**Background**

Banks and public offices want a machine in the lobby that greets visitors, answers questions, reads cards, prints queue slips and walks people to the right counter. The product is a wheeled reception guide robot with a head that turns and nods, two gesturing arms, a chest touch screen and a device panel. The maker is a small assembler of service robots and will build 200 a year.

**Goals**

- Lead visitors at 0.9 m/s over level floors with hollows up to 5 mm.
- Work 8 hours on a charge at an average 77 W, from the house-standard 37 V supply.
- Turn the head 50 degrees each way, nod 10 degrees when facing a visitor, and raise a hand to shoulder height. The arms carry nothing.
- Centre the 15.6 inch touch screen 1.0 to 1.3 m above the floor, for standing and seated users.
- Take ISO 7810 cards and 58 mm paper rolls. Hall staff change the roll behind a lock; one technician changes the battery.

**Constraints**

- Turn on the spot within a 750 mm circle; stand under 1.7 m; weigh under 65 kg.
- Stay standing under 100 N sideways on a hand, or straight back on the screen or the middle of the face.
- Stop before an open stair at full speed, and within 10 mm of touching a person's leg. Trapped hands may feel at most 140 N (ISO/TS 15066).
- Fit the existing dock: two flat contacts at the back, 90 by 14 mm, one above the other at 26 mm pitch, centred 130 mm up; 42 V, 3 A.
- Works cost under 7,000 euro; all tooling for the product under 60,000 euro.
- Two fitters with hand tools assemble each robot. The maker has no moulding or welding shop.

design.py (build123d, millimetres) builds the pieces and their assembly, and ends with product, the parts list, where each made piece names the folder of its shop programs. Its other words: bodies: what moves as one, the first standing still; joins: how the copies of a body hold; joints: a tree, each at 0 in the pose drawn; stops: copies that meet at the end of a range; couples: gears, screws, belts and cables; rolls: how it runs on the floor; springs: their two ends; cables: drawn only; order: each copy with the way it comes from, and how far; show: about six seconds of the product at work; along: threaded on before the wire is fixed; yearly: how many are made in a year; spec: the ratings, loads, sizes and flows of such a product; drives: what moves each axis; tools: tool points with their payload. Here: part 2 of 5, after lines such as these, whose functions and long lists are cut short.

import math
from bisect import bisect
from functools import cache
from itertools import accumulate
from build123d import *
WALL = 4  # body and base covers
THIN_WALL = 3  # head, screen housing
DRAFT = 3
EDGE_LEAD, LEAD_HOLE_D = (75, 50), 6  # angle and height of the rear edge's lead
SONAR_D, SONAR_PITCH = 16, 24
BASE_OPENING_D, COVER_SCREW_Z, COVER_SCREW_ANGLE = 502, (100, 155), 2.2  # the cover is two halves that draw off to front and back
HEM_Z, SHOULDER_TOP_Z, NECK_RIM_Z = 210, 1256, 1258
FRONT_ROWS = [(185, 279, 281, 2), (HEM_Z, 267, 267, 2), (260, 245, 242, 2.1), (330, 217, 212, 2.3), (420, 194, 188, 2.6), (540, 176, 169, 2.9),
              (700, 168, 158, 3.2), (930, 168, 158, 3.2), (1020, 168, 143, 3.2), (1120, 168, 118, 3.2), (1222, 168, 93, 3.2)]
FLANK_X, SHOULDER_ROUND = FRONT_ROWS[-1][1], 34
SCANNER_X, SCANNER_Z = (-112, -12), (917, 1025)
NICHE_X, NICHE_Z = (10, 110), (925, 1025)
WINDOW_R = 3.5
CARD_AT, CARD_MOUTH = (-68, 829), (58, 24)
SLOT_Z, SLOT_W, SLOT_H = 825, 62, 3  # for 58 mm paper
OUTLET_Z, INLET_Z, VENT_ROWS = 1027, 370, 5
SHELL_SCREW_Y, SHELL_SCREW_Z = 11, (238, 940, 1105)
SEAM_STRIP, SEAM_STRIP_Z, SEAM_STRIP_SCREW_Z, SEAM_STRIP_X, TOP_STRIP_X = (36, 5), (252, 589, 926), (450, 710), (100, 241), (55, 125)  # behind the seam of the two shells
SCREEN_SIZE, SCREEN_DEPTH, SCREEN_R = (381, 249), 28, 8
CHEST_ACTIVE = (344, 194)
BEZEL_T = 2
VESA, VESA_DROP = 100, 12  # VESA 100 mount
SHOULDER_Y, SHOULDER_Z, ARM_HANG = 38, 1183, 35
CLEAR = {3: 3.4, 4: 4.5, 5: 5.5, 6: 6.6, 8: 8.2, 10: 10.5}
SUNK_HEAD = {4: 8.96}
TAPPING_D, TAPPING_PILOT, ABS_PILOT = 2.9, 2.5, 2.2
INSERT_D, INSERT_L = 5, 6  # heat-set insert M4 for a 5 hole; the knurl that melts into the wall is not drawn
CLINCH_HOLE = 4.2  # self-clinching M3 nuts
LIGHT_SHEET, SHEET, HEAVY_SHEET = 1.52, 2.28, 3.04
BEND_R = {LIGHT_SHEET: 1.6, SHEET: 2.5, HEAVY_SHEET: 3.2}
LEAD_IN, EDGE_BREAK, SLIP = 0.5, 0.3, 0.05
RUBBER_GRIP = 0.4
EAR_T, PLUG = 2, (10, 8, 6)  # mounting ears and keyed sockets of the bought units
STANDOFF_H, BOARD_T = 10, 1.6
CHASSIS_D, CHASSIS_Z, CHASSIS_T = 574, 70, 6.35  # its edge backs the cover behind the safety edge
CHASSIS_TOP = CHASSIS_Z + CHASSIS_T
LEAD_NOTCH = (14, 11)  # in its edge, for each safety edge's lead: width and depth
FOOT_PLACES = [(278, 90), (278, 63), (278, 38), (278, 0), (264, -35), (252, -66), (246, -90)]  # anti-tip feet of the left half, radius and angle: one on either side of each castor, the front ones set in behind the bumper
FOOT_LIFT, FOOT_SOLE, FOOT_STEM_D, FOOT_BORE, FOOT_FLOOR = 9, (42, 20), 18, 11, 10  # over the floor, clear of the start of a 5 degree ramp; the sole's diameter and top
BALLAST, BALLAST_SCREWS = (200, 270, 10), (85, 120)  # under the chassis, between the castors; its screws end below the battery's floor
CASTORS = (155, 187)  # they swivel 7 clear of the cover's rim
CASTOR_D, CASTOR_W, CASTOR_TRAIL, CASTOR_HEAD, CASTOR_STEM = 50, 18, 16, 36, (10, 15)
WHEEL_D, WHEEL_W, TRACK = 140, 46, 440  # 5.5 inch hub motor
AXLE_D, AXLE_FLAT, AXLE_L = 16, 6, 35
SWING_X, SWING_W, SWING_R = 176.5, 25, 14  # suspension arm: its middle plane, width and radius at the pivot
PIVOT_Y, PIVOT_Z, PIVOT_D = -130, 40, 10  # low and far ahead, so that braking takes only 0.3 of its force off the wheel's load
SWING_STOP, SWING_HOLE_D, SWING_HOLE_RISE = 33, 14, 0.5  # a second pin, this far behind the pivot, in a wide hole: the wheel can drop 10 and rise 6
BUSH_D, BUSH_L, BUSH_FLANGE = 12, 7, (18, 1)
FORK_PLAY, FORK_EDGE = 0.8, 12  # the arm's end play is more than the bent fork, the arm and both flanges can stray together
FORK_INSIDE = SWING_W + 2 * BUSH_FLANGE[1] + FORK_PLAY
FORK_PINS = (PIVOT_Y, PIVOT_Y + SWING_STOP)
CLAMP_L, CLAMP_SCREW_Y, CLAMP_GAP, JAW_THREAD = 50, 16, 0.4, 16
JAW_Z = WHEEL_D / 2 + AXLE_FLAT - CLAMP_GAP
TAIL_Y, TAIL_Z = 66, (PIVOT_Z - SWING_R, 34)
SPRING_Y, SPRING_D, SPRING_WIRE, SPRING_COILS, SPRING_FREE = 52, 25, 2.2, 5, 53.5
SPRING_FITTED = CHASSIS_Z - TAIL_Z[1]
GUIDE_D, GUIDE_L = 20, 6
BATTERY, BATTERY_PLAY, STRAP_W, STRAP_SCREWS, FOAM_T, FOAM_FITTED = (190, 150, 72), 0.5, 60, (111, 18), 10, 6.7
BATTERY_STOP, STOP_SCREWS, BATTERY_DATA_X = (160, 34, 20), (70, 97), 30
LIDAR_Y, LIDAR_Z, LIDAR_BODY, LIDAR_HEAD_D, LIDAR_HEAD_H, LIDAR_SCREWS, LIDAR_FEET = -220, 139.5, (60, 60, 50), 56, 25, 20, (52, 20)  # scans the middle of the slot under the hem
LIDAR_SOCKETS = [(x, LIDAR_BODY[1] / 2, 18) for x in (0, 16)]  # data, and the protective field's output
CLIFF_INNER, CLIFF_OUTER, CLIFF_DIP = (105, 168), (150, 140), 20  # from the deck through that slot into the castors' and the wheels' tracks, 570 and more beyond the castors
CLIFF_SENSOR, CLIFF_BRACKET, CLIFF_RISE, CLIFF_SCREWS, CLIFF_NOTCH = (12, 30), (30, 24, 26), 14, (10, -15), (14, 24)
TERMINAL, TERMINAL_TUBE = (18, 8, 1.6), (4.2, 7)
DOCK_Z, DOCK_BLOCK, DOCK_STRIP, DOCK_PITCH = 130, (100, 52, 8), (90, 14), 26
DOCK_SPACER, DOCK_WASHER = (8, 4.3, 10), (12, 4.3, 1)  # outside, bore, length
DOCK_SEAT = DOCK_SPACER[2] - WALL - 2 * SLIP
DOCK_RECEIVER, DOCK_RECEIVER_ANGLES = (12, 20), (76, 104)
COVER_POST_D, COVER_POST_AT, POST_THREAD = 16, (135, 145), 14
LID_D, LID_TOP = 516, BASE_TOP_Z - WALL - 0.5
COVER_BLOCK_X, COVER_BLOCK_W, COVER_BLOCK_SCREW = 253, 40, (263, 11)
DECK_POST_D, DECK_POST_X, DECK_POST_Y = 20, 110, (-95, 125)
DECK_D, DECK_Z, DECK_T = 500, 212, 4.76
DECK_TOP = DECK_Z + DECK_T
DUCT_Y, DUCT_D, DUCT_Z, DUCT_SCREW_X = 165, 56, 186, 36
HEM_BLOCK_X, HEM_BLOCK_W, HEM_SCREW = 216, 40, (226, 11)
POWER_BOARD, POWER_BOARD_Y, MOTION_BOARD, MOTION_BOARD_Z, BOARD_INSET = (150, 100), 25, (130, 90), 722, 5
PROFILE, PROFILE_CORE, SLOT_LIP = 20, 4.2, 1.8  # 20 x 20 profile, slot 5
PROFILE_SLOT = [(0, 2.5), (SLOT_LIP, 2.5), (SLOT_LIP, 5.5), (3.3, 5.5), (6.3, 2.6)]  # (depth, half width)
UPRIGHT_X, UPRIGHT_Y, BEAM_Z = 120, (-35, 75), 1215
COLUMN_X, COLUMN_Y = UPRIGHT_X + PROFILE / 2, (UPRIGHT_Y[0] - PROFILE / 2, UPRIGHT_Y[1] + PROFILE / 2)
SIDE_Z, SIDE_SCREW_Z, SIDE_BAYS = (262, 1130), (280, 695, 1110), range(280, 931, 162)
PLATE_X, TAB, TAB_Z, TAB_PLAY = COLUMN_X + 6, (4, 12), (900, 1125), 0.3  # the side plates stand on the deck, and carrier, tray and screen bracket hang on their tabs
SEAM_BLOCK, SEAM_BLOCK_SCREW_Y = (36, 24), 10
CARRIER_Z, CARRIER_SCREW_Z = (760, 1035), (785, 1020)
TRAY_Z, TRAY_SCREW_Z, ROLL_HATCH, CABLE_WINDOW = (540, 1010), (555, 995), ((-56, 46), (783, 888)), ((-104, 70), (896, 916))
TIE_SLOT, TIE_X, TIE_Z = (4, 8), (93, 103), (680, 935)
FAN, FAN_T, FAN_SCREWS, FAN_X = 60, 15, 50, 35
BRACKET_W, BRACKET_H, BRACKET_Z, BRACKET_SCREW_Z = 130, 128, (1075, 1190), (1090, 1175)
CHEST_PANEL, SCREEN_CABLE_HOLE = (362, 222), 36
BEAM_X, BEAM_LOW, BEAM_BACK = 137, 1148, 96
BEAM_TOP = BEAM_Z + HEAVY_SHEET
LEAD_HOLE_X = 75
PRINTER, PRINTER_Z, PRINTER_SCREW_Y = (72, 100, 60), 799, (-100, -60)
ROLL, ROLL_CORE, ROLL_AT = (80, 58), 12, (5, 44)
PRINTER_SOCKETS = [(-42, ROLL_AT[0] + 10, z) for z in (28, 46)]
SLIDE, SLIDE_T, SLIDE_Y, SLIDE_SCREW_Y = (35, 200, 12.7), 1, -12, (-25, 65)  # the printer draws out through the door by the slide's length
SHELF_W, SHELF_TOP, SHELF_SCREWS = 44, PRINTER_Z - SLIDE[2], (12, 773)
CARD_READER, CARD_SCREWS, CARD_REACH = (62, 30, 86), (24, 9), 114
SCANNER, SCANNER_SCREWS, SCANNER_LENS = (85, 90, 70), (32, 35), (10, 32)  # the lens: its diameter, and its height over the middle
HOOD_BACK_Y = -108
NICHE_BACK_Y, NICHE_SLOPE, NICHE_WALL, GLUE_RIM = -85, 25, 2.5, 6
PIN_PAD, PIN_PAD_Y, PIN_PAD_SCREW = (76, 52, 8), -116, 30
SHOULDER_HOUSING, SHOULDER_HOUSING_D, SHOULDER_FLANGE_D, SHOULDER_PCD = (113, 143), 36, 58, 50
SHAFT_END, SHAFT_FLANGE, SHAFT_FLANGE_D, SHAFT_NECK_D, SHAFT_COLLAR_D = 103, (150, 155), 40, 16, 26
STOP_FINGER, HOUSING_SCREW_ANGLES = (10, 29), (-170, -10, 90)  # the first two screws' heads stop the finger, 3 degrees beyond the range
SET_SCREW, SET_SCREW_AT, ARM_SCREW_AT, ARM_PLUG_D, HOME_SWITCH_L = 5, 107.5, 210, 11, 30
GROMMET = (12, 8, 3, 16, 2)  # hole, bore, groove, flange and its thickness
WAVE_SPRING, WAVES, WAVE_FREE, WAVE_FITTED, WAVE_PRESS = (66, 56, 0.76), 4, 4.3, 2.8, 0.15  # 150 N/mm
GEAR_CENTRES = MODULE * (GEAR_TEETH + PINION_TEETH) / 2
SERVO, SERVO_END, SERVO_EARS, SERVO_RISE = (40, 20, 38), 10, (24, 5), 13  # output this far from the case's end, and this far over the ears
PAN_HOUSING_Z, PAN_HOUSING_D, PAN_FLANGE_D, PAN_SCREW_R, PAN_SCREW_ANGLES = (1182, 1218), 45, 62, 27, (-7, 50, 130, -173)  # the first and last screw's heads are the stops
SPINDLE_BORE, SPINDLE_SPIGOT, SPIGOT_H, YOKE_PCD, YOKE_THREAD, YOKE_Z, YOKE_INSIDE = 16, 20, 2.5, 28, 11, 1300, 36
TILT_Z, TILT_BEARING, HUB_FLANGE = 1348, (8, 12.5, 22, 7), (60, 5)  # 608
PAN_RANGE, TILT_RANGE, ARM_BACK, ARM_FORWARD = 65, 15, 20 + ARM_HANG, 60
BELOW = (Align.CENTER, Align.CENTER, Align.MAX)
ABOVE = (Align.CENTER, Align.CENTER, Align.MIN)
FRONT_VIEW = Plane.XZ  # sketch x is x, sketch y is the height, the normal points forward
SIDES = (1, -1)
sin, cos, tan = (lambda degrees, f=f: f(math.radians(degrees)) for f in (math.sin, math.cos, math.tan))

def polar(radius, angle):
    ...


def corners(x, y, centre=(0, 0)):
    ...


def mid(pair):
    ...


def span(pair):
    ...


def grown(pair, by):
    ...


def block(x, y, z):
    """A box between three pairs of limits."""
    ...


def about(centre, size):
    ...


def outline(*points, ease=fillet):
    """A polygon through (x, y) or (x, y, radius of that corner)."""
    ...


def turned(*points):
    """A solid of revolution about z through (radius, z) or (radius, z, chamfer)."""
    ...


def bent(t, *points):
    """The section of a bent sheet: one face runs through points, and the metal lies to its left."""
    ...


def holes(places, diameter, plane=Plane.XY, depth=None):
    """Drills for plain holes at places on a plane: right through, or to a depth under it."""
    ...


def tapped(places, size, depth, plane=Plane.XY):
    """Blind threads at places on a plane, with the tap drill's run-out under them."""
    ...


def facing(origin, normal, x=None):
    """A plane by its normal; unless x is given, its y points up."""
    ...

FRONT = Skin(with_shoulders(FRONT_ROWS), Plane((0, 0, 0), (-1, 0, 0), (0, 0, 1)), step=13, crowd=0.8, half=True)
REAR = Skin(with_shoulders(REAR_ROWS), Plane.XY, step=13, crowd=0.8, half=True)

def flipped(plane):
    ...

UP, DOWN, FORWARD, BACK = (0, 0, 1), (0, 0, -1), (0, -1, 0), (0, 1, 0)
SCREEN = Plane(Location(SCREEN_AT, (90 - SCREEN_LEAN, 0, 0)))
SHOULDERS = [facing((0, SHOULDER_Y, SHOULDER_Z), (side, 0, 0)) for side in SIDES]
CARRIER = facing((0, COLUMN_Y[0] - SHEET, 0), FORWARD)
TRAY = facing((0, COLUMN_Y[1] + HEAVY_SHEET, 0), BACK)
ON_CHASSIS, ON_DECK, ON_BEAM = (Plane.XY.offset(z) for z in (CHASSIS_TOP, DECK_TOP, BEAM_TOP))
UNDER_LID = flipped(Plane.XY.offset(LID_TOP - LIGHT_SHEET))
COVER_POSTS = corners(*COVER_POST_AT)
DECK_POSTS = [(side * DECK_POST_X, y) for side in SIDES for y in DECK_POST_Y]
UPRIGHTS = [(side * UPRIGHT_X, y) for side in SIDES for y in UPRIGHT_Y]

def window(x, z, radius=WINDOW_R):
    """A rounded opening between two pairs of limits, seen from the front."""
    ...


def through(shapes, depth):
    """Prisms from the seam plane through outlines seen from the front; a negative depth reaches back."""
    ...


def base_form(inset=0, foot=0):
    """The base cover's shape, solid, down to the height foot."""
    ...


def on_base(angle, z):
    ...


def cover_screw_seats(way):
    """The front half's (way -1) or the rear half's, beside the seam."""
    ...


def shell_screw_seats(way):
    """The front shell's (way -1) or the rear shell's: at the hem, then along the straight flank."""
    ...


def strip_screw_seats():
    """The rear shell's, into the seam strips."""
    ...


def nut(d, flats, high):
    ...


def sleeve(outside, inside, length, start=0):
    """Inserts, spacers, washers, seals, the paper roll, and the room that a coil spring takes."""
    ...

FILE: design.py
@cache
def pin(d, length):  # grooved pins, disc magnets, the home switch
    return turned((0, 0), (d / 2, 0, 0.2), (d / 2, length, 0.2), (0, length))


@cache
def inner_ring(bearing):
    bore, outside, _, width = bearing
    return turned((bore / 2, 0, 0.3), (outside / 2, 0), (outside / 2, width), (bore / 2, width, 0.3))


@cache
def outer_ring(bearing):
    _, inside, outside, width = bearing
    return turned((inside / 2 + 0.1, 0), (outside / 2, 0, 0.3), (outside / 2, width, 0.3), (inside / 2 + 0.1, width))


@cache
def clinch_nut():
    return turned((1.5, -0.9), (CLINCH_HOLE / 2, -0.9), (CLINCH_HOLE / 2, 0), (3.15, 0), (3.15, 1.5), (1.5, 1.5))


@cache
def circlip(groove, t, back, lug, wide, gap, hole):  # DIN 471
    inner, across = groove / 2, gap / 2 + wide / 2
    with BuildPart() as ring:
        with BuildSketch() as flat:
            with Locations((0, 0.2 * back)):
                Circle(inner + 0.8 * back)
            with Locations((-across, -0.6 * inner), (across, -0.6 * inner)):
                Rectangle(wide, inner + lug, align=(Align.CENTER, Align.MAX))
            Circle(inner + lug, mode=Mode.INTERSECT)
            Circle(inner, mode=Mode.SUBTRACT)
            Rectangle(gap, inner + 2 * lug, align=(Align.CENTER, Align.MAX), mode=Mode.SUBTRACT)
            fillet(flat.vertices(), 0.15 * back)
            with Locations(*((side * across, -math.sqrt((inner + lug - hole) ** 2 - across ** 2)) for side in SIDES)):
                Circle(hole / 2, mode=Mode.SUBTRACT)  # for the pliers
        extrude(amount=t)
    return ring.part


@cache
def make_slot_nut():
    half = [(2.4, 0.8), (2.4, 0), (4, 0), (4, -2.4), (2.7, -3.7)]
    with BuildPart() as slider:
        with BuildSketch(Plane.YZ.offset(-4)):
            add(outline(*half, *((-y, z) for y, z in reversed(half))))
        extrude(amount=11.5)
        with Locations((5.9, 0, -3.5)):
            Sphere(1)  # the sprung ball, which presses on the groove's floor
        Hole(2)
    return slider.part


@cache
def make_board_standoff():
    with BuildPart() as standoff:
        with BuildSketch():
            RegularPolygon(2.75, 6, major_radius=False, rotation=30)
        extrude(amount=STANDOFF_H)
        Cylinder(1.5, 6, align=BELOW)
        add(holes([(0, 0)], 3, Plane.XY.offset(STANDOFF_H), 6), mode=Mode.SUBTRACT)
    return standoff.part


@cache
def make_grommet():
    hole, bore, groove, flange, t = GROMMET
    with BuildPart() as grommet:
        with Locations((0, 0, t / 2), (0, 0, -groove - t / 2)):
            Cylinder(flange / 2, t)
        fillet(grommet.edges(), 0.4 * t)
        Cylinder(hole / 2, groove, align=BELOW)
        Hole(bore / 2)
        fillet(grommet.edges().filter_by(GeomType.CIRCLE).filter_by(lambda e: abs(e.radius - bore / 2) < 0.01), 0.2 * t)
    return grommet.part


@cache
def make_wave_spring():
    """As fitted, with its crests a little into what they press on."""
    outside, inside, t = WAVE_SPRING
    middle = (WAVE_FITTED - t) / 2
    rims = [Edge.make_spline([Vector(*polar(d / 2, angle), middle + (middle + WAVE_PRESS) * cos(WAVES * angle)) for angle in range(0, 360, 5)], periodic=True, parameters=list(range(73)))
            for d in (outside, inside)]
    with BuildPart() as spring:
        add(Solid.extrude(Face.make_surface_from_curves(*rims), (0, 0, t)))
    return spring.part


@cache
def make_pivot_bush():
    flange, t = BUSH_FLANGE
    return turned((PIVOT_D / 2, t - BUSH_L), (BUSH_D / 2, t - BUSH_L, LEAD_IN), (BUSH_D / 2, 0), (flange / 2, 0), (flange / 2, t), (PIVOT_D / 2, t))


# ---------------------------------------------------------------- Bought units
class Unit:
    """A cased electronic unit that stands on a plane, with mounting ears at both ends and keyed sockets (x, y) on its sides or its top."""

    def __init__(self, plane, at, size, ears, sockets):
        self.plane, self.size, self.sockets = Plane(plane.location * Location((*at[:2], 0), at[2] if at[2:] else 0)), size, sockets
        self.ears = [(side * (size[0] / 2 + 5), y) for side in SIDES for y in ears]

    def socket(self, k):
        """Where the k-th lead leaves, in the unit's own axes."""
        x, y = self.sockets[k]
        if abs(x) < self.size[0] / 2 and abs(y) < self.size[1] / 2:
            return facing((x, y, self.size[2] + PLUG[2]), UP)
        way = Vector(0, math.copysign(1, y)) if abs(y) == self.size[1] / 2 else Vector(math.copysign(1, x), 0)
        return facing(Vector(x, y, self.size[2] - PLUG[1]) + way * PLUG[2], way)

    def seats(self):
        return [self.plane.location * Pos(x, y, EAR_T) for x, y in self.ears]

    def holes(self):
        return [seat.position for seat in self.seats()]

    def shape(self):
        length, width, high = self.size
        with BuildPart() as unit:
            Box(length + 20, width, EAR_T, align=ABOVE)
            Box(*self.size, align=ABOVE)
            fillet(unit.edges().filter_by(Axis.Z), 2)
            with Locations((0, 0, high)):
                with GridLocations(0, 8, 1, int(width // 10)):
                    Box(length - 16, 3, 2, align=BELOW, mode=Mode.SUBTRACT)  # cooling grooves
            with Locations(*map(self.socket, range(len(self.sockets)))):
                Box(*PLUG, align=BELOW)
            add(holes(self.ears, CLEAR[3]), mode=Mode.SUBTRACT)
        return unit.part


WHEEL_DRIVER = Unit(UNDER_LID, (0, -85), (150, 98, 31), (-35, 35), [(75, -15), (-75, -15), (16, -49), (-16, -49), (0, -49), (-32, -49)])  # above the battery's way out
SENSOR_HUB = Unit(ON_CHASSIS, (0, -136), (130, 44, 24), (0,), [(x, -22) for x in (56, -56, 40, -40, 24, -24, 8)] + [(x, 22) for x in (-56, 14, -14, 0)])
NAVIGATION_PC = Unit(ON_DECK, (0, -130), (130, 120, 45), (-45, 45), [(x, 60) for x in (-45, 0, 15, 30, 45)])
CONVERTER = Unit(ON_DECK, (-178, 20, 90), (130, 56, 38), (-18, 18), [(x, -28) for x in range(-35, 36, 10)] + [(65, 0)])
CONTACTOR = Unit(ON_DECK, (178, 20, -90), (56, 40, 44), (0,), [(-12, -20), (12, -20)])
SAFETY_CONTROLLER = Unit(ON_DECK, (0, 104), (150, 40, 24), (0,), [(side * x, y) for y in (-9, 9) for x in (68, 56, 44) for side in SIDES])
DECK_UNITS = (NAVIGATION_PC, CONVERTER, CONTACTOR, SAFETY_CONTROLLER)
ANDROID_BOARD = Unit(TRAY, (0, 606), (146, 102, 24), (-42, 42), [(x, y) for x in (-73, 73) for y in (-22, 0, 22)])
AMPLIFIER = Unit(TRAY, (86, 826, 90), (70, 50, 20), (-17, 17), [(x, y) for x in (-35, 35) for y in (-8, 8)])
USB_HUB = Unit(TRAY, (0, 970), (150, 48, 22), (-19, 19), [(x, y) for x in (-75, 75) for y in (-9, 9)] + [(x, -24) for x in range(57, -58, -19)])  # 40 free at each socket


def panel_device(flange, high, thread, length):
    """A round device for a panel hole: its flange lies on z = 0 and its barrel points down."""
    return turned((0, -length), (thread / 2, -length, LEAD_IN), (thread / 2, 0), (flange / 2, 0), (flange / 2, high, 0.6), (thread / 2 - 1.5, high), (thread / 2 - 1.5, high - 0.8), (0, high - 0.8))


def panel_nut(thread):
    return nut(thread, thread + 3, 3)


@cache
def barrel_sensor(flange, high, d, length):
    with BuildPart() as sensor:
        add(panel_device(flange, high, d, length))
        with Locations((0, 0, -length)):
            Cylinder(4, PLUG[2], align=BELOW)  # keyed M8 socket
    return sensor.part


@cache
def make_sonar():
    with BuildPart() as sonar:
        with Locations((0, 0, -13)):
            Box(2 * SONAR_PITCH - 4, SONAR_D + 6, 10, align=BELOW)
            with GridLocations(SONAR_PITCH, 0, 2, 1):
                add(turned((0, 0), (SONAR_D / 2 + 0.2, 0), (SONAR_D / 2 + 0.2, 13, LEAD_IN), (SONAR_D / 2 - 1.5, 13), (SONAR_D / 2 - 1.5, 12), (0, 12)))
        with Locations((0, 0, -23)):
            Box(*PLUG, align=BELOW)
    return sonar.part


# ---------------------------------------------------------------- Drive base
CLIFF_SEAT = facing((0, CLIFF_RISE * sin(CLIFF_DIP), CLIFF_RISE * cos(CLIFF_DIP)), (0, cos(CLIFF_DIP), -sin(CLIFF_DIP)))
CLIFF_RUN = CLIFF_SEAT.origin.Y + (DECK_TOP + CLIFF_SEAT.origin.Z) / tan(CLIFF_DIP)
CLIFFS = [Plane(ON_DECK.location * Pos(side * x, way * y) * Rot(Z=90 * (way - 1) - way * side * math.degrees(math.asin((track - x) / CLIFF_RUN))))  # the brackets' bends; y points along the beam
          for (x, y), way, track in ((CLIFF_INNER, -1, CASTORS[0]), (CLIFF_OUTER, -1, TRACK / 2), (CLIFF_INNER, 1, CASTORS[0])) for side in SIDES]
FEET = [polar(r, turn) for r, angle in FOOT_PLACES for turn in sorted({angle % 360, (180 - angle) % 360})]
SPRINGS = [(side * SWING_X, SPRING_Y) for side in SIDES]


def spots(place, x, y=0):
    """(x, y) in the robot of two holes, x to either side of a place."""
    return [tuple((place * Pos(side * x, y)).position)[:2] for side in SIDES]


def fork_screws():
    return [(side * SWING_X, y) for side in SIDES for y in FORK_PINS]


def lidar_feet():
    return corners(*LIDAR_FEET, (0, LIDAR_Y))


def make_chassis():
    inner, outer = TRACK / 2 - WHEEL_W / 2 - 5, TRACK / 2 + WHEEL_W / 2 + 7
    half = [(SWING_X - 48, 12, 8), (SWING_X - SWING_W / 2 - 4, 12, 4), (SWING_X - SWING_W / 2 - 4, CLAMP_L / 2 + 10, 4), (inner, CLAMP_L / 2 + 10, 4),
            (inner, WHEEL_D / 2 + 6, 4), (outer, WHEEL_D / 2 + 6, 8)]
    with BuildPart() as plate:
        with BuildSketch():
            Circle(CHASSIS_D / 2)
            with PolarLocations(0, 2):  # for wheel, axle clamp and motor cable
                add(outline(*half, *((x, -y, r) for x, y, r in reversed(half))), mode=Mode.SUBTRACT)
            with PolarLocations(CHASSIS_D / 2, 2, EDGE_LEAD[0]):
                SlotOverall(2 * LEAD_NOTCH[1], LEAD_NOTCH[0], mode=Mode.SUBTRACT)
        extrude(amount=CHASSIS_T)
        chamfer(plate.faces().filter_by(Plane.XY).edges(), EDGE_BREAK)
        add(holes(corners(*CASTORS), CLEAR[10]) + holes(DECK_POSTS, CLEAR[6]) + holes(COVER_POSTS, CLEAR[5]), mode=Mode.SUBTRACT)
        add(holes(fork_screws() + FEET + corners(*BALLAST_SCREWS), 6) + holes(corners(*STRAP_SCREWS) + corners(*STOP_SCREWS) + SPRINGS, 5), mode=Mode.SUBTRACT)
        add(holes(lidar_feet(), 4) + holes(corners(*COVER_BLOCK_SCREW), CLEAR[4]) + holes([(p.X, p.Y) for p in SENSOR_HUB.holes()], 3), mode=Mode.SUBTRACT)
    return plate.part


def make_ballast_plate():
    """Hangs under the chassis; without its weight a push on the face would tip the robot."""
    with BuildPart() as plate:
        Box(*BALLAST, align=BELOW)
        fillet(plate.edges().filter_by(Axis.Z), 5)
        add(holes(corners(*BALLAST_SCREWS), CLEAR[6]), mode=Mode.SUBTRACT)
    return plate.part


@cache
def make_safety_foot():
    """Hangs under the chassis, clear of the floor, and catches the robot when a push lifts the castors."""
    (sole, sole_top), seat = FOOT_SOLE, CHASSIS_Z - FOOT_FLOOR
    with BuildPart() as foot:
        add(turned((FOOT_BORE / 2, FOOT_LIFT), (sole / 2, FOOT_LIFT, 1), (sole / 2, sole_top, 4), (FOOT_STEM_D / 2, sole_top),
                   (FOOT_STEM_D / 2, CHASSIS_Z, LEAD_IN), (CLEAR[6] / 2, CHASSIS_Z), (CLEAR[6] / 2, seat), (FOOT_BORE / 2, seat)))
    return foot.part


@cache
def make_castor_head():
    stem, length = CASTOR_STEM
    return turned((0, -8.4), (8.5, -8.4), (8.5, -6.4), (6, -6.4), (6, -4), (CASTOR_HEAD / 2, -4), (CASTOR_HEAD / 2, 0, 2), (stem / 2, 0), (stem / 2, length, 1), (0, length))


CASTOR_AXLE = Location((CASTOR_TRAIL, 0, CASTOR_D / 2 - CHASSIS_Z), (90, 0, 0))


@cache
def make_castor_fork():
    _, _, drop = CASTOR_AXLE.position
    with BuildPart() as fork:
        with BuildSketch(Plane.XZ):
            add(outline((-12, -4.2), (12, -4.2), (CASTOR_TRAIL + 12, drop - 7, 6), (CASTOR_TRAIL - 7, drop - 7, 6)))
        extrude(amount=CASTOR_W / 2 + 4, both=True)
        add(block((-50, 50), (-CASTOR_W / 2 - 2, CASTOR_W / 2 + 2), (-CHASSIS_Z, -6.2)), mode=Mode.SUBTRACT)
        with Locations((0, 0, -4.2)):
            Cylinder(CASTOR_HEAD / 2, 2, align=BELOW)
            Cylinder(6.1, 2, align=BELOW, mode=Mode.SUBTRACT)
        with Locations(CASTOR_AXLE):
            Cylinder(3, CASTOR_W + 12)
    return fork.part


@cache
def make_castor_wheel():
    half = [(3.1, CASTOR_W / 2 + 1.8), (7, CASTOR_W / 2 + 1.8), (7, CASTOR_W / 4), (CASTOR_D / 2 - 6.5, CASTOR_W / 4), (CASTOR_D / 2 - 6.5, CASTOR_W / 2), (CASTOR_D / 2, CASTOR_W / 2, 3)]
    return turned(*half, *((r, -z, *c) for r, z, *c in reversed(half)))


@cache
def make_hub_stator():
    """z runs outward from the wheel's middle; the axle's flat faces +y."""
    side, seat = -WHEEL_W / 2, SWING_X + SWING_W / 2 - TRACK / 2
    with BuildPart() as stator:
        add(turned((0, side - AXLE_L), (AXLE_D / 2, side - AXLE_L, 1), (AXLE_D / 2, seat), (11, seat), (11, side + 6), (48, side + 6), (48, -side - 6), (0, -side - 6)))
        add(block((-AXLE_D, AXLE_D), (AXLE_FLAT, AXLE_D), (side - AXLE_L, seat)), mode=Mode.SUBTRACT)
    return stator.part


@cache
def make_hub_wheel():
    side = WHEEL_W / 2
    section = outline((11.1, -side), (54, -side), (54, 1 - side), (WHEEL_D / 2, 1 - side, 9), (WHEEL_D / 2, side - 1, 9), (54, side - 1), (54, side), (0, side),
                      (0, side - 5.8), (48.5, side - 5.8), (48.5, 5.8 - side), (11.1, 5.8 - side))
    return Solid.revolve(Plane.XZ * section, 360, Axis.Z)


SWING_HOLE, JAW = (FORK_PINS[1], PIVOT_Z + SWING_HOLE_RISE), flipped(Plane.XZ).offset(JAW_Z)


@cache
def make_suspension_arm():
    """Its profile is drawn from the side, in the robot's y and z; its own z runs across the robot."""
    (low, high), corner = TAIL_Z, 5
    with BuildPart() as arm:
        with BuildSketch():
            add(outline((PIVOT_Y, low), (TAIL_Y, low, 2), (TAIL_Y, high, 2), (CLAMP_L / 2, high, corner), (CLAMP_L / 2, JAW_Z, 2), (-CLAMP_L / 2, JAW_Z, 2),
                        (-CLAMP_L / 2, PIVOT_Z + SWING_R, corner), (PIVOT_Y, PIVOT_Z + SWING_R)))
            with Locations((PIVOT_Y, PIVOT_Z)):
                Circle(SWING_R)
                Circle(BUSH_D / 2, mode=Mode.SUBTRACT)
            with Locations(SWING_HOLE):
                Circle(SWING_HOLE_D / 2, mode=Mode.SUBTRACT)
            with Locations((0, WHEEL_D / 2 + AXLE_D)):
                SlotCenterToCenter(2 * AXLE_D, AXLE_D, rotation=90, mode=Mode.SUBTRACT)
        extrude(amount=SWING_W / 2, both=True)
        chamfer([edge for flank in arm.faces().filter_by(Plane.XY) for edge in flank.outer_wire().edges()], EDGE_BREAK)
        for d, size in ((BUSH_D, LEAD_IN), (SWING_HOLE_D, EDGE_BREAK)):
            chamfer(arm.edges().filter_by(GeomType.CIRCLE).filter_by(lambda e: abs(e.radius - d / 2) < 0.01), size)
        add(holes([(SPRING_Y, 0)], 5, Plane.XZ), mode=Mode.SUBTRACT)
        add(tapped([(side * CLAMP_SCREW_Y, 0) for side in SIDES], 6, JAW_THREAD, JAW), mode=Mode.SUBTRACT)
    return arm.part


@cache
def make_axle_clamp():
    with BuildPart() as clamp:
        with BuildSketch():
            RectangleRounded(SWING_W - 1, CLAMP_L + 2, 3)
        extrude(amount=CHASSIS_T)
        add(holes([(0, side * CLAMP_SCREW_Y) for side in SIDES], CLEAR[6]), mode=Mode.SUBTRACT)
    return clamp.part


@cache
def make_pivot_fork():
    """Hangs under the chassis, which is z = 0."""
    half, axis, ends = FORK_INSIDE / 2 + HEAVY_SHEET, PIVOT_Z - CHASSIS_Z, grown(FORK_PINS, FORK_EDGE)
    with BuildPart() as fork:
        with BuildSketch(Plane.XZ.offset(-ends[1])):
            add(bent(HEAVY_SHEET, (half, 2 * axis), (half, 0), (-half, 0), (-half, 2 * axis)))
        extrude(amount=span(ends))
        with BuildSketch(Plane.YZ):
            add(outline((ends[0], 0), (ends[0], axis - FORK_EDGE, 8), (ends[1], axis - FORK_EDGE, 8), (ends[1], 0)))
        extrude(amount=half, both=True, mode=Mode.INTERSECT)
        add(holes([(y, axis) for y in FORK_PINS], PIVOT_D, Plane.YZ) + holes([(0, y) for y in FORK_PINS], CLEAR[6]), mode=Mode.SUBTRACT)
    return fork.part


PIVOT_GRIP = FORK_INSIDE + 2 * HEAVY_SHEET + 0.2


@cache
def make_pivot_pin():
    r, groove, wide = (PIVOT_D - SLIP) / 2, 4.8, 1.1  # groove for DIN 471 10 x 1
    with BuildPart() as pivot:
        add(turned((0, -PIVOT_GRIP - 3.5), (r, -PIVOT_GRIP - 3.5, LEAD_IN), (r, -PIVOT_GRIP - wide), (groove, -PIVOT_GRIP - wide), (groove, -PIVOT_GRIP), (r, -PIVOT_GRIP),
                   (r, 0), (7, 0), (7, 3, LEAD_IN), (0, 3)))
    return pivot.part


@cache
def make_spring_guide():
    """One in each end of the spring."""
    with BuildPart() as guide:
        add(turned((CLEAR[5] / 2, 0), (GUIDE_D / 2, 0, LEAD_IN), (GUIDE_D / 2, GUIDE_L, 2), (CLEAR[5] / 2, GUIDE_L)))
    return guide.part


@cache
def make_suspension_spring():
    """4 N/mm, 17.5 shorter than free: with its own weight, each wheel presses on the floor with 120 N, and with 40 N at the end of its drop.
    The pair resists pitching with 560 N m a radian, twice what the robot's weight takes away."""
    with BuildPart() as spring:
        add(sleeve(SPRING_D, SPRING_D - 2 * SPRING_WIRE, SPRING_FITTED))
    return spring.part


def make_battery():
    with BuildPart() as pack:
        Box(*BATTERY, align=ABOVE)
        fillet(pack.edges().filter_by(Axis.Z), 6)
        with Locations(facing((0, BATTERY[1] / 2, BATTERY[2] - 18), BACK)):
            Box(18, 10, 10, align=ABOVE)
        with Locations(facing((BATTERY_DATA_X, BATTERY[1] / 2, BATTERY[2] - 18), BACK)):
            Box(*PLUG, align=ABOVE)
    return pack.part


@cache
def make_battery_stop():
    """The rear one is held by thumb screws: with it and the rear cover off, the pack slides out backward."""
    (width, foot, high), face = BATTERY_STOP, BATTERY[1] / 2 + BATTERY_PLAY
    with BuildPart() as angle:
        with BuildSketch(Plane.YZ):
            add(bent(SHEET, (face, high), (face, 0), (face + foot, 0)))
        extrude(amount=width / 2, both=True)
        add(holes(spots(Location(), *STOP_SCREWS), CLEAR[5]), mode=Mode.SUBTRACT)
    return angle.part


def make_battery_strap():
    foot, side, top = STRAP_SCREWS[0] + 10, BATTERY[0] / 2 + BATTERY_PLAY, BATTERY[2] + FOAM_FITTED
    with BuildPart() as strap:
        with BuildSketch(Plane.XZ):
            add(bent(LIGHT_SHEET, (-foot, 0), (-side, 0), (-side, top), (side, top), (side, 0), (foot, 0)))
        extrude(amount=STRAP_W / 2, both=True)
        add(holes(corners(*STRAP_SCREWS), CLEAR[5]), mode=Mode.SUBTRACT)
    return strap.part


def make_battery_pad():
    with BuildPart() as pad:
        Box(BATTERY[0] - 20, STRAP_W - 10, FOAM_T, align=BELOW)
    return pad.part


def make_lidar():
    with BuildPart() as lidar:
        Box(*LIDAR_BODY, align=ABOVE)
        fillet(lidar.edges().filter_by(Axis.Z), 5)
        with Locations((0, 0, LIDAR_BODY[2])):
            add(turned((0, 0), (LIDAR_HEAD_D / 2, 0), (LIDAR_HEAD_D / 2 - 2, LIDAR_HEAD_H, 2), (0, LIDAR_HEAD_H)))
        with Locations(*(facing(at, BACK) for at in LIDAR_SOCKETS)):
            Box(*PLUG, align=ABOVE)
        add(holes(corners(LIDAR_SCREWS, LIDAR_SCREWS), 3, flipped(Plane.XY), 8), mode=Mode.SUBTRACT)
    return lidar.part


def make_lidar_bracket():
    foot, side, top = LIDAR_FEET[0] + 8, LIDAR_BODY[0] / 2 + 3, LIDAR_Z - CHASSIS_TOP - SHEET
    with BuildPart() as bracket:
        with BuildSketch(Plane.XZ):
            add(bent(SHEET, (-foot, 0), (-side, 0), (-side, top), (side, top), (side, 0), (foot, 0)))
        extrude(amount=LIDAR_BODY[1] / 2, both=True)
        add(holes(corners(*LIDAR_FEET), CLEAR[4]) + holes(corners(LIDAR_SCREWS, LIDAR_SCREWS), CLEAR[3]), mode=Mode.SUBTRACT)
    return bracket.part


@cache
def make_cliff_bracket():
    wide, foot, high = CLIFF_BRACKET
    with BuildPart() as bracket:
        with BuildSketch(Plane.YZ):
            add(bent(LIGHT_SHEET, (-foot, 0), (0, 0), polar(high, 90 - CLIFF_DIP)))
        extrude(amount=wide / 2, both=True)
        add(holes(spots(Location(), *CLIFF_SCREWS), CLEAR[3]) + holes([(0, 0)], CLIFF_SENSOR[0] + 0.2, CLIFF_SEAT, 2 * LIGHT_SHEET), mode=Mode.SUBTRACT)
    return bracket.part


def make_cliff_sensor():
    return barrel_sensor(CLIFF_SENSOR[0] + 3, 2, *CLIFF_SENSOR)


def make_dock_receiver():
    d, length = DOCK_RECEIVER
    return barrel_sensor(d + 0.4, 1, d + 0.4, length)


def make_dock_block():
    """On the base cover's rear wall; z = 0 touches the wall. A brass spacer passes both, so that no plastic bears the contact's pressure."""
    with BuildPart() as insulator:
        with BuildSketch(Plane.XY.offset(-6)):
            RectangleRounded(*DOCK_BLOCK[:2], 5)
        extrude(amount=6 + DOCK_BLOCK[2])
        add(on_base(90, DOCK_Z).location.inverse() * base_form(), mode=Mode.SUBTRACT)
        with Locations((0, 0, DOCK_SEAT)):
            with GridLocations(0, DOCK_PITCH, 1, 2):
                Box(*(s + 0.6 for s in DOCK_STRIP), HEAVY_SHEET, align=ABOVE, mode=Mode.SUBTRACT)
                Hole(DOCK_SPACER[0] / 2 + 0.2)
    return insulator.part


@cache
def make_dock_contact():
    with BuildPart() as strip:
        with BuildSketch():
            RectangleRounded(*DOCK_STRIP, 2)
        extrude(amount=-HEAVY_SHEET)
        CounterSinkHole(CLEAR[4] / 2, SUNK_HEAD[4] / 2, counter_sink_angle=90)
    return strip.part


@cache
def make_contact_terminal():
    (length, wide, t), (tube, barrel) = TERMINAL, TERMINAL_TUBE
    end = length - wide / 2
    with BuildPart() as lug:
        with BuildSketch():
            Circle(wide / 2)
            Rectangle(end - barrel + 1, tube - 1, align=(Align.MIN, Align.CENTER))
            Circle(2.15, mode=Mode.SUBTRACT)
        extrude(amount=t)
        with Locations(facing((end, 0, tube / 2), (-1, 0, 0))):
            Cylinder(tube / 2, barrel, align=ABOVE)
    return lug.part


def post(d, length, thread):
    with BuildPart() as rod:
        add(turned((0, 0), (d / 2, 0, LEAD_IN), (d / 2, length, LEAD_IN), (0, length)))
        add(tapped([(0, 0)], thread, POST_THREAD, Plane.XY.offset(length)) + tapped([(0, 0)], thread, POST_THREAD, flipped(Plane.XY)), mode=Mode.SUBTRACT)
    return rod.part


@cache
def make_cover_post():
    return post(COVER_POST_D, LID_TOP - LIGHT_SHEET - CHASSIS_TOP, 5)


@cache
def make_deck_post():
    return post(DECK_POST_D, DECK_Z - CHASSIS_TOP, 6)


def make_base_lid():
    """Closes the base under the cover's rim, and carries and cools the wheel driver; the lidar comes out forward through its notch."""
    notch = LIDAR_BODY[0] / 2 + 2
    with BuildPart() as lid:
        with BuildSketch():
            Circle(LID_D / 2)
            add(window((-notch, notch), (-LID_D, LIDAR_Y + notch)), mode=Mode.SUBTRACT)
        extrude(amount=LIGHT_SHEET)
        add(holes([(0, DUCT_Y)], DUCT_D + 2) + holes(DECK_POSTS, DECK_POST_D + 2) + holes(COVER_POSTS, CLEAR[5]), mode=Mode.SUBTRACT)
        add(holes([(p.X, p.Y) for p in WHEEL_DRIVER.holes()], CLINCH_HOLE), mode=Mode.SUBTRACT)
    return lid.part


def board_holes(size, centre=(0, 0)):
    return corners(size[0] / 2 - BOARD_INSET, size[1] / 2 - BOARD_INSET, centre)

def make_deck():
    with BuildPart() as deck:
        with BuildSketch():
            Circle(DECK_D / 2)
            with Locations((0, LIDAR_Y - LIDAR_HEAD_D)):
                SlotCenterToCenter(2 * LIDAR_HEAD_D, LIDAR_HEAD_D + 2, rotation=90, mode=Mode.SUBTRACT)
            with Locations(*(Pos(Z=-DECK_TOP) * bend.location * Pos(0, CLIFF_NOTCH[1]) * Rot(Z=90) for bend in CLIFFS)):  # for the cliff sensors' beams
                SlotOverall(100, CLIFF_NOTCH[0], align=(Align.MIN, Align.CENTER), mode=Mode.SUBTRACT)
        extrude(amount=DECK_T)
        add(holes([(0, DUCT_Y)], DUCT_D + 0.5) + holes(DECK_POSTS, CLEAR[6]) + holes(UPRIGHTS, CLEAR[5]) + holes(corners(*HEM_SCREW), CLEAR[3]), mode=Mode.SUBTRACT)
        add(holes([(p.X, p.Y) for unit in DECK_UNITS for p in unit.holes()], 3), mode=Mode.SUBTRACT)
        add(holes([*board_holes(POWER_BOARD, (0, POWER_BOARD_Y)), *spots(Pos(0, DUCT_Y), DUCT_SCREW_X)], 3), mode=Mode.SUBTRACT)
        add(holes([p for bend in CLIFFS for p in spots(bend.location, *CLIFF_SCREWS)], 3), mode=Mode.SUBTRACT)
    return deck.part


def make_cable_duct():
    with BuildPart() as duct:
        with BuildSketch():
            SlotOverall(2 * DUCT_SCREW_X + 14, DUCT_D + 10)
        extrude(amount=3)
        add(turned((0, 0), (DUCT_D / 2, 0), (DUCT_D / 2, DUCT_Z - DECK_TOP, 1), (0, DUCT_Z - DECK_TOP)))
        Hole(DUCT_D / 2 - 2.5)
        add(holes(spots(Location(), DUCT_SCREW_X), CLEAR[3]), mode=Mode.SUBTRACT)
    return duct.part


def insert_holes(seats):
    """Under screws that pass a cover's wall."""
    return [seat.offset(-WALL - INSERT_L - 2) * Rot(Z=37) * Solid.make_cylinder(INSERT_D / 2, INSERT_L + 4) for seat in seats]


@cache
def make_cover_block():
    """Both halves of the base cover are screwed to it, either side of their seam."""
    top = COVER_SCREW_Z[1] + 10
    with BuildPart() as lug:
        with BuildSketch(FRONT_VIEW):
            add(outline((COVER_BLOCK_X, CHASSIS_TOP), (300, CHASSIS_TOP), (300, top), (COVER_BLOCK_X + 16, top, 3), (COVER_BLOCK_X, CHASSIS_TOP + 20, 10)))
        extrude(amount=COVER_BLOCK_W / 2, both=True)
        add(base_form(WALL + SLIP), mode=Mode.INTERSECT)
        add(insert_holes(seat for way in SIDES for seat in cover_screw_seats(way)[:2]), mode=Mode.SUBTRACT)
        add(holes(corners(*COVER_BLOCK_SCREW)[:2], INSERT_D, flipped(ON_CHASSIS), INSERT_L + 2), mode=Mode.SUBTRACT)
    return lug.part


@cache
def make_hem_block():
    with BuildPart() as lug:
        add(block((HEM_BLOCK_X, 300), (0, HEM_BLOCK_W / 2), (DECK_TOP, SHELL_SCREW_Z[0] + 8)))
        add(REAR.solid(WALL), mode=Mode.INTERSECT)
        add(insert_holes(shell_screw_seats(1)[:1]) + holes([HEM_SCREW], TAPPING_PILOT, Plane.XY.offset(DECK_TOP + 10), 10), mode=Mode.SUBTRACT)
        mirror(about=Plane.XZ)
    return lug.part


def board(size):
    with BuildPart() as laminate:
        Box(*size, BOARD_T, align=ABOVE)
        add(holes(board_holes(size), 3.2), mode=Mode.SUBTRACT)
    return laminate.part


def make_power_board():
    return board(POWER_BOARD)


def make_motion_board():
    return board(MOTION_BOARD)


# ---------------------------------------------------------------- Column
def profile_section():
    half = PROFILE / 2
    side = [*((half - depth, -wide) for depth, wide in PROFILE_SLOT), *((half - depth, wide) for depth, wide in reversed(PROFILE_SLOT)), (half, half - 1), (half - 1, half)]
    return [(x * cos(turn) - y * sin(turn), x * sin(turn) + y * cos(turn)) for turn in range(0, 360, 90) for x, y in side]


UPRIGHT_L, UPRIGHT_THREAD = BEAM_Z - DECK_TOP, 14


@cache
def make_upright():
    with BuildPart() as upright:
        with BuildSketch():
            add(outline(*profile_section()))
            Circle(PROFILE_CORE / 2, mode=Mode.SUBTRACT)
        extrude(amount=UPRIGHT_L)
        add(holes([(0, 0)], 5, Plane.XY.offset(UPRIGHT_L), UPRIGHT_THREAD) + holes([(0, 0)], 5, flipped(Plane.XY), UPRIGHT_THREAD), mode=Mode.SUBTRACT)
    return upright.part


def side_plate_screws():
    return [(y, z) for y in UPRIGHT_Y for z in SIDE_SCREW_Z]


def seam_block_screws():
    return [(side * SEAM_BLOCK_SCREW_Y, z) for z in SHELL_SCREW_Z[1:] for side in SIDES]


@cache
def make_side_plate():
    """Seen from the robot's left: x is the robot's y, y the height."""
    front, back = UPRIGHT_Y[0] + PROFILE / 2, UPRIGHT_Y[1] - PROFILE / 2
    with BuildPart() as plate:
        with BuildSketch():
            add(window(COLUMN_Y, (DECK_TOP, SIDE_Z[1]), 5))
            add(window((front, back), (0, SIDE_Z[0]), 5), mode=Mode.SUBTRACT)
            add([window(grown(COLUMN_Y, TAB[0]), (z - TAB[1], z), 1) for z in TAB_Z])
            for low, high in zip(SIDE_BAYS, SIDE_BAYS[1:]):  # a diagonal strut in each bay
                add(outline((front, low + 8, 6), (back - 8, low + 8, 6), (front, high - 22, 6)), mode=Mode.SUBTRACT)
                add(outline((back, high - 8, 6), (front + 8, high - 8, 6), (back, low + 22, 6)), mode=Mode.SUBTRACT)
            add(window((front, back), (SHELL_SCREW_Z[1] + 25, SHELL_SCREW_Z[2] - 25), 10), mode=Mode.SUBTRACT)
        extrude(amount=HEAVY_SHEET)
        add(holes(side_plate_screws(), CLEAR[4]) + holes(seam_block_screws(), CLEAR[3]), mode=Mode.SUBTRACT)
    return plate.part


@cache
def make_seam_block():
    """Both body shells are screwed to it, either side of their seam."""
    foot, ridge, (width, high) = COLUMN_X + HEAVY_SHEET, FLANK_X - WALL - SLIP, SEAM_BLOCK
    edge = ridge - width / 2 * tan(DRAFT)
    with BuildPart() as lug:
        with BuildSketch():
            add(outline((foot, -width / 2), (edge, -width / 2, 2), (ridge, 0), (edge, width / 2, 2), (foot, width / 2)))
        extrude(amount=high / 2, both=True)
        add([Pos(Z=-SHELL_SCREW_Z[1]) * hole for hole in insert_holes(shell_screw_seats(way)[2] for way in SIDES)], mode=Mode.SUBTRACT)
        add(holes(spots(Location(), SEAM_BLOCK_SCREW_Y), TAPPING_PILOT, facing((foot, 0, 0), (-1, 0, 0)), 12), mode=Mode.SUBTRACT)
    return lug.part


def seam_strip(x, z, screw=None):
    """Glued behind the front shell's edge; the rear shell lies on its other half. One shape serves both sides."""
    (wide, t), y = SEAM_STRIP, (0, SEAM_STRIP[0] / 2)
    with BuildPart() as strip:
        add(block(x, y, z))
        add(REAR.solid(WALL + t), mode=Mode.SUBTRACT)
        if screw:
            add(block((screw.origin.X - WALL - INSERT_L - 6, x[1]), y, grown((screw.origin.Z, screw.origin.Z), wide / 4)))
            add(insert_holes([screw]), mode=Mode.SUBTRACT)
        add(REAR.solid(WALL + 2 * SLIP), mode=Mode.INTERSECT)
        mirror(about=Plane.XZ)
    return strip.part


@cache
def make_lower_seam_strip():
    return seam_strip(SEAM_STRIP_X, grown(SEAM_STRIP_Z[:2], -0.5), strip_screw_seats()[0])


@cache
def make_upper_seam_strip():
    return seam_strip(SEAM_STRIP_X, grown(SEAM_STRIP_Z[1:], -0.5), strip_screw_seats()[2])


@cache
def make_top_seam_strip():
    return seam_strip(TOP_STRIP_X, (BEAM_Z, NECK_RIM_Z))


def slot_screws(heights):
    return [(side * UPRIGHT_X, z) for side in SIDES for z in heights]


def tab_notches(z):
    """In the edges of a plate that is seen from the front or the back."""
    return [window(sorted((side * (COLUMN_X - TAB_PLAY), side * 2 * PLATE_X)), (z - TAB[1] - TAB_PLAY, z), 0.2) for side in SIDES]


SCANNER_AT = (mid(SCANNER_X), mid(SCANNER_Z))
CARRIED = [(SCANNER_AT, SCANNER_SCREWS), (CARD_AT, CARD_SCREWS)]


def make_device_carrier():
    with BuildPart() as plate:
        with BuildSketch():
            add(window((-PLATE_X, PLATE_X), CARRIER_Z, 5))
            add(tab_notches(TAB_Z[0]), mode=Mode.SUBTRACT)
            add(window(grown((0, 0), PRINTER[0] / 2 + 2), ROLL_HATCH[1]), mode=Mode.SUBTRACT)
            add(window(*about(CARD_AT, (24, 18))), mode=Mode.SUBTRACT)
            add(window(*about(SCANNER_AT, (44, 56)), 8), mode=Mode.SUBTRACT)
            add(window((-100, 100), (866, 914), 10), mode=Mode.SUBTRACT)
            add(window((0, 100), (SCANNER_Z[0] + 12, SCANNER_Z[1] - 10), 10), mode=Mode.SUBTRACT)
            add(window((50, 104), (ROLL_HATCH[1][0], 856), 10), mode=Mode.SUBTRACT)
        extrude(amount=-SHEET)
        add(holes(slot_screws(CARRIER_SCREW_Z) + spots(Location(), *SHELF_SCREWS), CLEAR[4]), mode=Mode.SUBTRACT)
        add(holes([p for at, screws in CARRIED for p in corners(*screws, at)], CLEAR[3]), mode=Mode.SUBTRACT)
    return plate.part


def make_printer_shelf():
    """Bridges from the carrier to the tray."""
    (front, back), low = COLUMN_Y, SHELF_SCREWS[1] - 8
    with BuildPart() as shelf:
        with BuildSketch(Plane.YZ):
            add(bent(SHEET, (back, low), (back, SHELF_TOP), (front, SHELF_TOP), (front, low)))
        extrude(amount=SHELF_W / 2, both=True)
        add(holes(spots(Location(), *SHELF_SCREWS), 4, FRONT_VIEW) + holes([(0, y) for y in SLIDE_SCREW_Y], 4), mode=Mode.SUBTRACT)
    return shelf.part


def slide_rail(wide, edge, web, lip, screws=()):
    """It has a wide hole over each screw of another rail."""
    with BuildPart() as rail:
        with BuildSketch(Plane.XZ.offset(-SLIDE_Y)):
            floor = web + math.copysign(SLIDE_T, lip - web)
            half = [(wide / 2, web, 0.9), (wide / 2, lip), (wide / 2 - edge, lip), (wide / 2 - edge, floor)]
            add(outline(*half, *((-x, z, *r) for x, z, *r in reversed(half))))
        extrude(amount=SLIDE[1] / 2, both=True)
        add([hole for y in PRINTER_SCREW_Y + SLIDE_SCREW_Y for hole in holes([(0, y)], CLEAR[4] if y in screws else 10)], mode=Mode.SUBTRACT)
    return rail.part


def make_slide_fixed_rail():
    return slide_rail(SLIDE[0], SLIDE_T, 0, SLIDE[2] - 1.8, SLIDE_SCREW_Y)


def make_slide_middle_rail():
    return slide_rail(SLIDE[0] - 2.2, 5.8, 3.4, SLIDE[2] - 1.4)


def make_slide_moving_rail():
    return slide_rail(SLIDE[0] - 14, SLIDE_T, SLIDE[2], 5.2, PRINTER_SCREW_Y)


def fan_screws():
    return [(side * FAN_X + k * FAN_SCREWS / 2, OUTLET_Z + k * FAN_SCREWS / 2) for side in SIDES for k in SIDES]


def make_board_tray():
    """Seen from the back. Cables cross its shoulders, beside the fans."""
    with BuildPart() as plate:
        with BuildSketch():
            add(window((-PLATE_X, PLATE_X), TRAY_Z, 5))
            add(window(*about((0, OUTLET_Z), (2 * FAN_X + FAN + 8, FAN + 8)), 5))
            add(tab_notches(TAB_Z[0]), mode=Mode.SUBTRACT)
            add([window((-x[1], -x[0]), z, 6) for x, z in (ROLL_HATCH, CABLE_WINDOW)], mode=Mode.SUBTRACT)
            with Locations(*((side * FAN_X, OUTLET_Z) for side in SIDES)):
                Circle(FAN / 2 - 2, mode=Mode.SUBTRACT)
            with Locations(*((side * x, z) for side in SIDES for x in TIE_X for z in TIE_Z)):
                RectangleRounded(*TIE_SLOT, 1, mode=Mode.SUBTRACT)  # for the harness ties
        extrude(amount=-HEAVY_SHEET)
        add(holes(slot_screws(TRAY_SCREW_Z) + spots(Location(), *SHELF_SCREWS), CLEAR[4]), mode=Mode.SUBTRACT)
        add(holes([*fan_screws(), *board_holes(MOTION_BOARD, (0, MOTION_BOARD_Z))], 3), mode=Mode.SUBTRACT)
        add(holes([(-p.X, p.Z) for unit in (ANDROID_BOARD, AMPLIFIER, USB_HUB) for p in unit.holes()], 3), mode=Mode.SUBTRACT)
    return plate.part


@cache
def make_fan():
    with BuildPart() as fan:
        with BuildSketch():
            RectangleRounded(FAN, FAN, 4)
            Circle(FAN / 2 - 1.5, mode=Mode.SUBTRACT)
        extrude(amount=FAN_T)
        Cylinder(FAN / 5, FAN_T, align=ABOVE)
        Box(FAN - 2, 3, 2, align=ABOVE)
        Box(3, FAN - 2, 2, align=ABOVE)
        with PolarLocations(FAN / 3 - 1, 7):
            with Locations((0, 0, FAN_T / 2 + 1)):
                Box(FAN / 4, 13, 1, rotation=(35, 0, 0))  # blades
        add(holes(corners(FAN_SCREWS / 2, FAN_SCREWS / 2), CLEAR[4]), mode=Mode.SUBTRACT)
    return fan.part


def make_screen_bracket():
    """A hat whose top leans with the screen, and whose feet lie on the front uprights."""
    t, half, bend = SHEET, BRACKET_W / 2, BEND_R[SHEET] + SHEET
    top = Plane(SCREEN.location * Pos(0, -VESA_DROP, -SCREEN_DEPTH))
    lips = [top.from_local_coords((0, side * BRACKET_H / 2, -bend - 2)) for side in SIDES]
    root = COLUMN_Y[0] - bend - 2
    with BuildPart() as bracket:
        with BuildSketch(Plane(top.location * Rot(X=90))):
            add(bent(t, (half, -bend - 2), (half, 0), (-half, 0), (-half, -bend - 2)))
        extrude(amount=BRACKET_H / 2, both=True)
        with BuildSketch(Plane.YZ.offset(half - t), Plane.YZ.offset(-half)):
            add(outline(*((p.Y, p.Z) for p in lips), (root, BRACKET_Z[0]), (root, BRACKET_Z[1])))
        extrude(amount=t)
        with BuildSketch(Plane.XY.offset(BRACKET_Z[0])):
            add(bent(t, (PLATE_X, COLUMN_Y[0]), (half - t, COLUMN_Y[0]), (half - t, root)))
            mirror(about=Plane.YZ)
        extrude(amount=span(BRACKET_Z))
        add(holes(corners(VESA / 2, VESA / 2), CLEAR[4], top, 2 * t) + holes([(0, 0)], SCREEN_CABLE_HOLE, top, 2 * t), mode=Mode.SUBTRACT)
        add(holes(slot_screws(BRACKET_SCREW_Z), CLEAR[4], FRONT_VIEW) + through(tab_notches(TAB_Z[1]), 100), mode=Mode.SUBTRACT)
    return bracket.part


def make_chest_display():
    back = Plane.XY.offset(THIN_WALL - SCREEN_DEPTH)
    with BuildPart() as display:
        with BuildSketch(back):
            RectangleRounded(*CHEST_PANEL, 3)
        extrude(amount=SCREEN_DEPTH - THIN_WALL - BEZEL_T)
        Box(*CHEST_ACTIVE, BEZEL_T, align=BELOW)
        add(holes(corners(VESA / 2, VESA / 2, (0, VESA_DROP)), 4, flipped(back), 9), mode=Mode.SUBTRACT)
        with Locations(flipped(back).location * Pos(0, VESA_DROP)):
            Box(30, *PLUG[1:], align=ABOVE)  # supply, video and touch
    return display.part


def servo_screws():
    """In the servo's own axes, about its output."""
    return corners(*SERVO_EARS, (SERVO[0] / 2 - SERVO_END, 0))


def servo_opening():
    return window(*about((SERVO[0] / 2 - SERVO_END, 0), (SERVO[0] + 1, SERVO[1] + 1)), 1.5)


PAN_SERVO = Plane((0, GEAR_CENTRES, BEAM_Z), BACK, UP)
TILT_SERVO = facing((YOKE_INSIDE, 0, TILT_Z + GEAR_CENTRES), (1, 0, 0))


def pan_screws():
    return [polar(PAN_SCREW_R, angle) for angle in PAN_SCREW_ANGLES]


HOUSING_SCREWS = [polar(SHOULDER_PCD / 2, angle) for angle in HOUSING_SCREW_ANGLES]
HOUSINGS = [Plane(axis.location * Rot(Z=-side * (ARM_HANG + (ARM_FORWARD - ARM_BACK) / 2))) for axis, side in zip(SHOULDERS, SIDES)]  # -y is the middle of the arm's range
HOME_SWITCHES = [(side * SET_SCREW_AT, SHOULDER_Y - SHAFT_COLLAR_D / 2 * sin(ARM_BACK - ARM_HANG)) for side in SIDES]  # at the rear end of the range, so that home lies always one way


def make_shoulder_beam():
    with BuildPart() as beam:
        with BuildSketch(Plane.XZ.offset(-BEAM_BACK)):
            add(bent(HEAVY_SHEET, (BEAM_X, BEAM_LOW), (BEAM_X, BEAM_TOP), (-BEAM_X, BEAM_TOP), (-BEAM_X, BEAM_LOW)))
        extrude(amount=BEAM_BACK - COLUMN_Y[0])
        with BuildSketch(Plane.YZ):
            add(outline((COLUMN_Y[0], BEAM_TOP), (COLUMN_Y[0], BEAM_Z - 16, 5), (0, BEAM_LOW, 8), (2 * SHOULDER_Y, BEAM_LOW, 8), (BEAM_BACK, BEAM_Z - 16, 5), (BEAM_BACK, BEAM_TOP)))
        extrude(amount=BEAM_X, both=True, mode=Mode.INTERSECT)
        with BuildSketch(PAN_SERVO):
            add(servo_opening())
        extrude(amount=HEAVY_SHEET, mode=Mode.SUBTRACT)
        add(holes([(0, 0)], SHOULDER_HOUSING_D + 0.3, SHOULDERS[0]) + holes(HOUSING_SCREWS, CLEAR[4], HOUSINGS[0]), mode=Mode.SUBTRACT)
        add(holes([(0, 0)], PAN_HOUSING_D + 0.3) + holes(pan_screws(), CLEAR[3]) + holes(servo_screws(), 3, PAN_SERVO), mode=Mode.SUBTRACT)
        add(holes(UPRIGHTS, CLEAR[5]), mode=Mode.SUBTRACT)
        add(holes(HOME_SWITCHES, CLEAR[8]) + holes([(side * LEAD_HOLE_X, 0) for side in SIDES], SPINDLE_BORE), mode=Mode.SUBTRACT)  # home switches and their leads
    return beam.part


@cache
def make_cable_bush():
    """Pushed into beam and spindle, it keeps the cables off the metal's edge."""
    bore, shank, flange = SPINDLE_BORE / 2 - 0.8, (SPINDLE_BORE + RUBBER_GRIP) / 2, SPINDLE_SPIGOT / 2 - 0.25
    return turned((bore, -8), (shank, -8, 0.4), (shank, 0), (flange, 0), (flange, 1.5, LEAD_IN), (bore, 1.5, LEAD_IN))


# ---------------------------------------------------------------- Waist devices and what is fitted to the shells
def carried(size, screws):
    """A device's case, which stands on the carrier and is screwed to it from behind."""
    with BuildPart() as case:
        Box(*size, align=ABOVE)
        fillet(case.edges().filter_by(Axis.Z), 2)
        add(holes(corners(*screws), 3, flipped(Plane.XY), 8), mode=Mode.SUBTRACT)
    return case.part


def make_id_scanner():
    with BuildPart() as scanner:
        add(carried(SCANNER, SCANNER_SCREWS))
        Box(*PLUG, align=BELOW)
        with Locations((0, 0, SCANNER[2])):
            Box(SCANNER[0] - 12, SCANNER[1] - 12, 2, align=BELOW, mode=Mode.SUBTRACT)
        with Locations((0, SCANNER_LENS[1], SCANNER[2] - 2)):
            add(turned((0, 0), (SCANNER_LENS[0] / 2, 0), (SCANNER_LENS[0] / 2, 4, LEAD_IN), (SCANNER_LENS[0] / 2 - 1.5, 4), (0, 3)))
    return scanner.part


def make_card_reader():
    with BuildPart() as reader:
        add(carried(CARD_READER, CARD_SCREWS))
        Box(*PLUG, align=BELOW)
        with BuildSketch(Plane.XY.offset(CARD_READER[2])):
            SlotOverall(*CARD_MOUTH)
        extrude(amount=CARD_REACH - CARD_READER[2])
        fillet(reader.faces().sort_by(Axis.Z)[-1].edges(), 3)
        with Locations((0, 0, CARD_REACH)):
            Box(54.6, 1.4, 86, align=BELOW, mode=Mode.SUBTRACT)  # ISO 7810 ID-1 card
            Sphere(9, mode=Mode.SUBTRACT)  # for the fingers
    return reader.part


def make_receipt_printer():
    """z = 0 is its underside, on the slide."""
    long, back, (roll_y, roll_z) = PRINTER[1], CARRIER.origin.Y, ROLL_AT
    arm = -ROLL[1] / 2 - 2
    with BuildPart() as printer:
        with Locations((0, back - long / 2)):
            Box(*PRINTER, align=ABOVE)
        fillet(printer.edges().filter_by(Axis.Y), 2)
        add(block((arm - 3, arm), (back, roll_y + 10), (20, roll_z + 10)))
        add(block((arm - 19, arm - 3), (roll_y - 20, roll_y + 10), (20, roll_z + 10)))
        with Locations(facing((arm, roll_y, roll_z), (1, 0, 0))):
            Cylinder(ROLL_CORE / 2 - 0.2, ROLL[1] + 5, align=ABOVE)  # the roll's spindle
        with Locations((0, back - long / 2, SLOT_Z - PRINTER_Z)):
            Box(ROLL[1] + 2, long, 1.5, mode=Mode.SUBTRACT)
        with Locations(*(facing(at, BACK) for at in PRINTER_SOCKETS)):
            Box(*PLUG, align=ABOVE)
        add(holes([(0, y) for y in PRINTER_SCREW_Y], 4, Plane.XY.offset(7), 7), mode=Mode.SUBTRACT)
    return printer.part


def behind(skin, x, z, depth, inset=WALL):
    """A layer of that depth on the inside of the body's wall, between two pairs of limits."""
    way = -1 if skin is FRONT else 1
    return (block(x, sorted((way * 90, way * 200)), z) & skin.solid(inset)) - skin.solid(inset + depth)


def make_scanner_window():
    """Clear, so that the scanner reads print and telephone screens; it looks black for the hood behind it."""
    with BuildPart() as pane:
        add(behind(FRONT, grown(SCANNER_X, GLUE_RIM), grown(SCANNER_Z, GLUE_RIM), THIN_WALL))
    return pane.part


def make_scanner_hood():
    """A black well behind the window, into which the scanner's face stands."""
    with BuildPart() as hood:
        with BuildSketch(FRONT_VIEW.offset(-HOOD_BACK_Y)):
            add(window(grown(SCANNER_X, THIN_WALL), grown(SCANNER_Z, THIN_WALL), WINDOW_R + THIN_WALL))
            add(window(*about(SCANNER_AT, [s + 2 for s in SCANNER[:2]]), 3), mode=Mode.SUBTRACT)
        extrude(amount=60)
        add(FRONT.solid(WALL + THIN_WALL + SLIP), mode=Mode.INTERSECT)
        with BuildSketch(FRONT_VIEW.offset(THIN_WALL - HOOD_BACK_Y)):
            add(window(SCANNER_X, SCANNER_Z))
        extrude(amount=60, mode=Mode.SUBTRACT)
    return hood.part


def niche_floor():
    """The sloping floor of the niche, under the PIN pad's middle."""
    rise = (PIN_PAD_Y + FRONT_ROWS[-4][2] - WALL) * tan(NICHE_SLOPE)
    return Plane(Location((mid(NICHE_X), PIN_PAD_Y, NICHE_Z[0] + rise), (NICHE_SLOPE, 0, 0)))
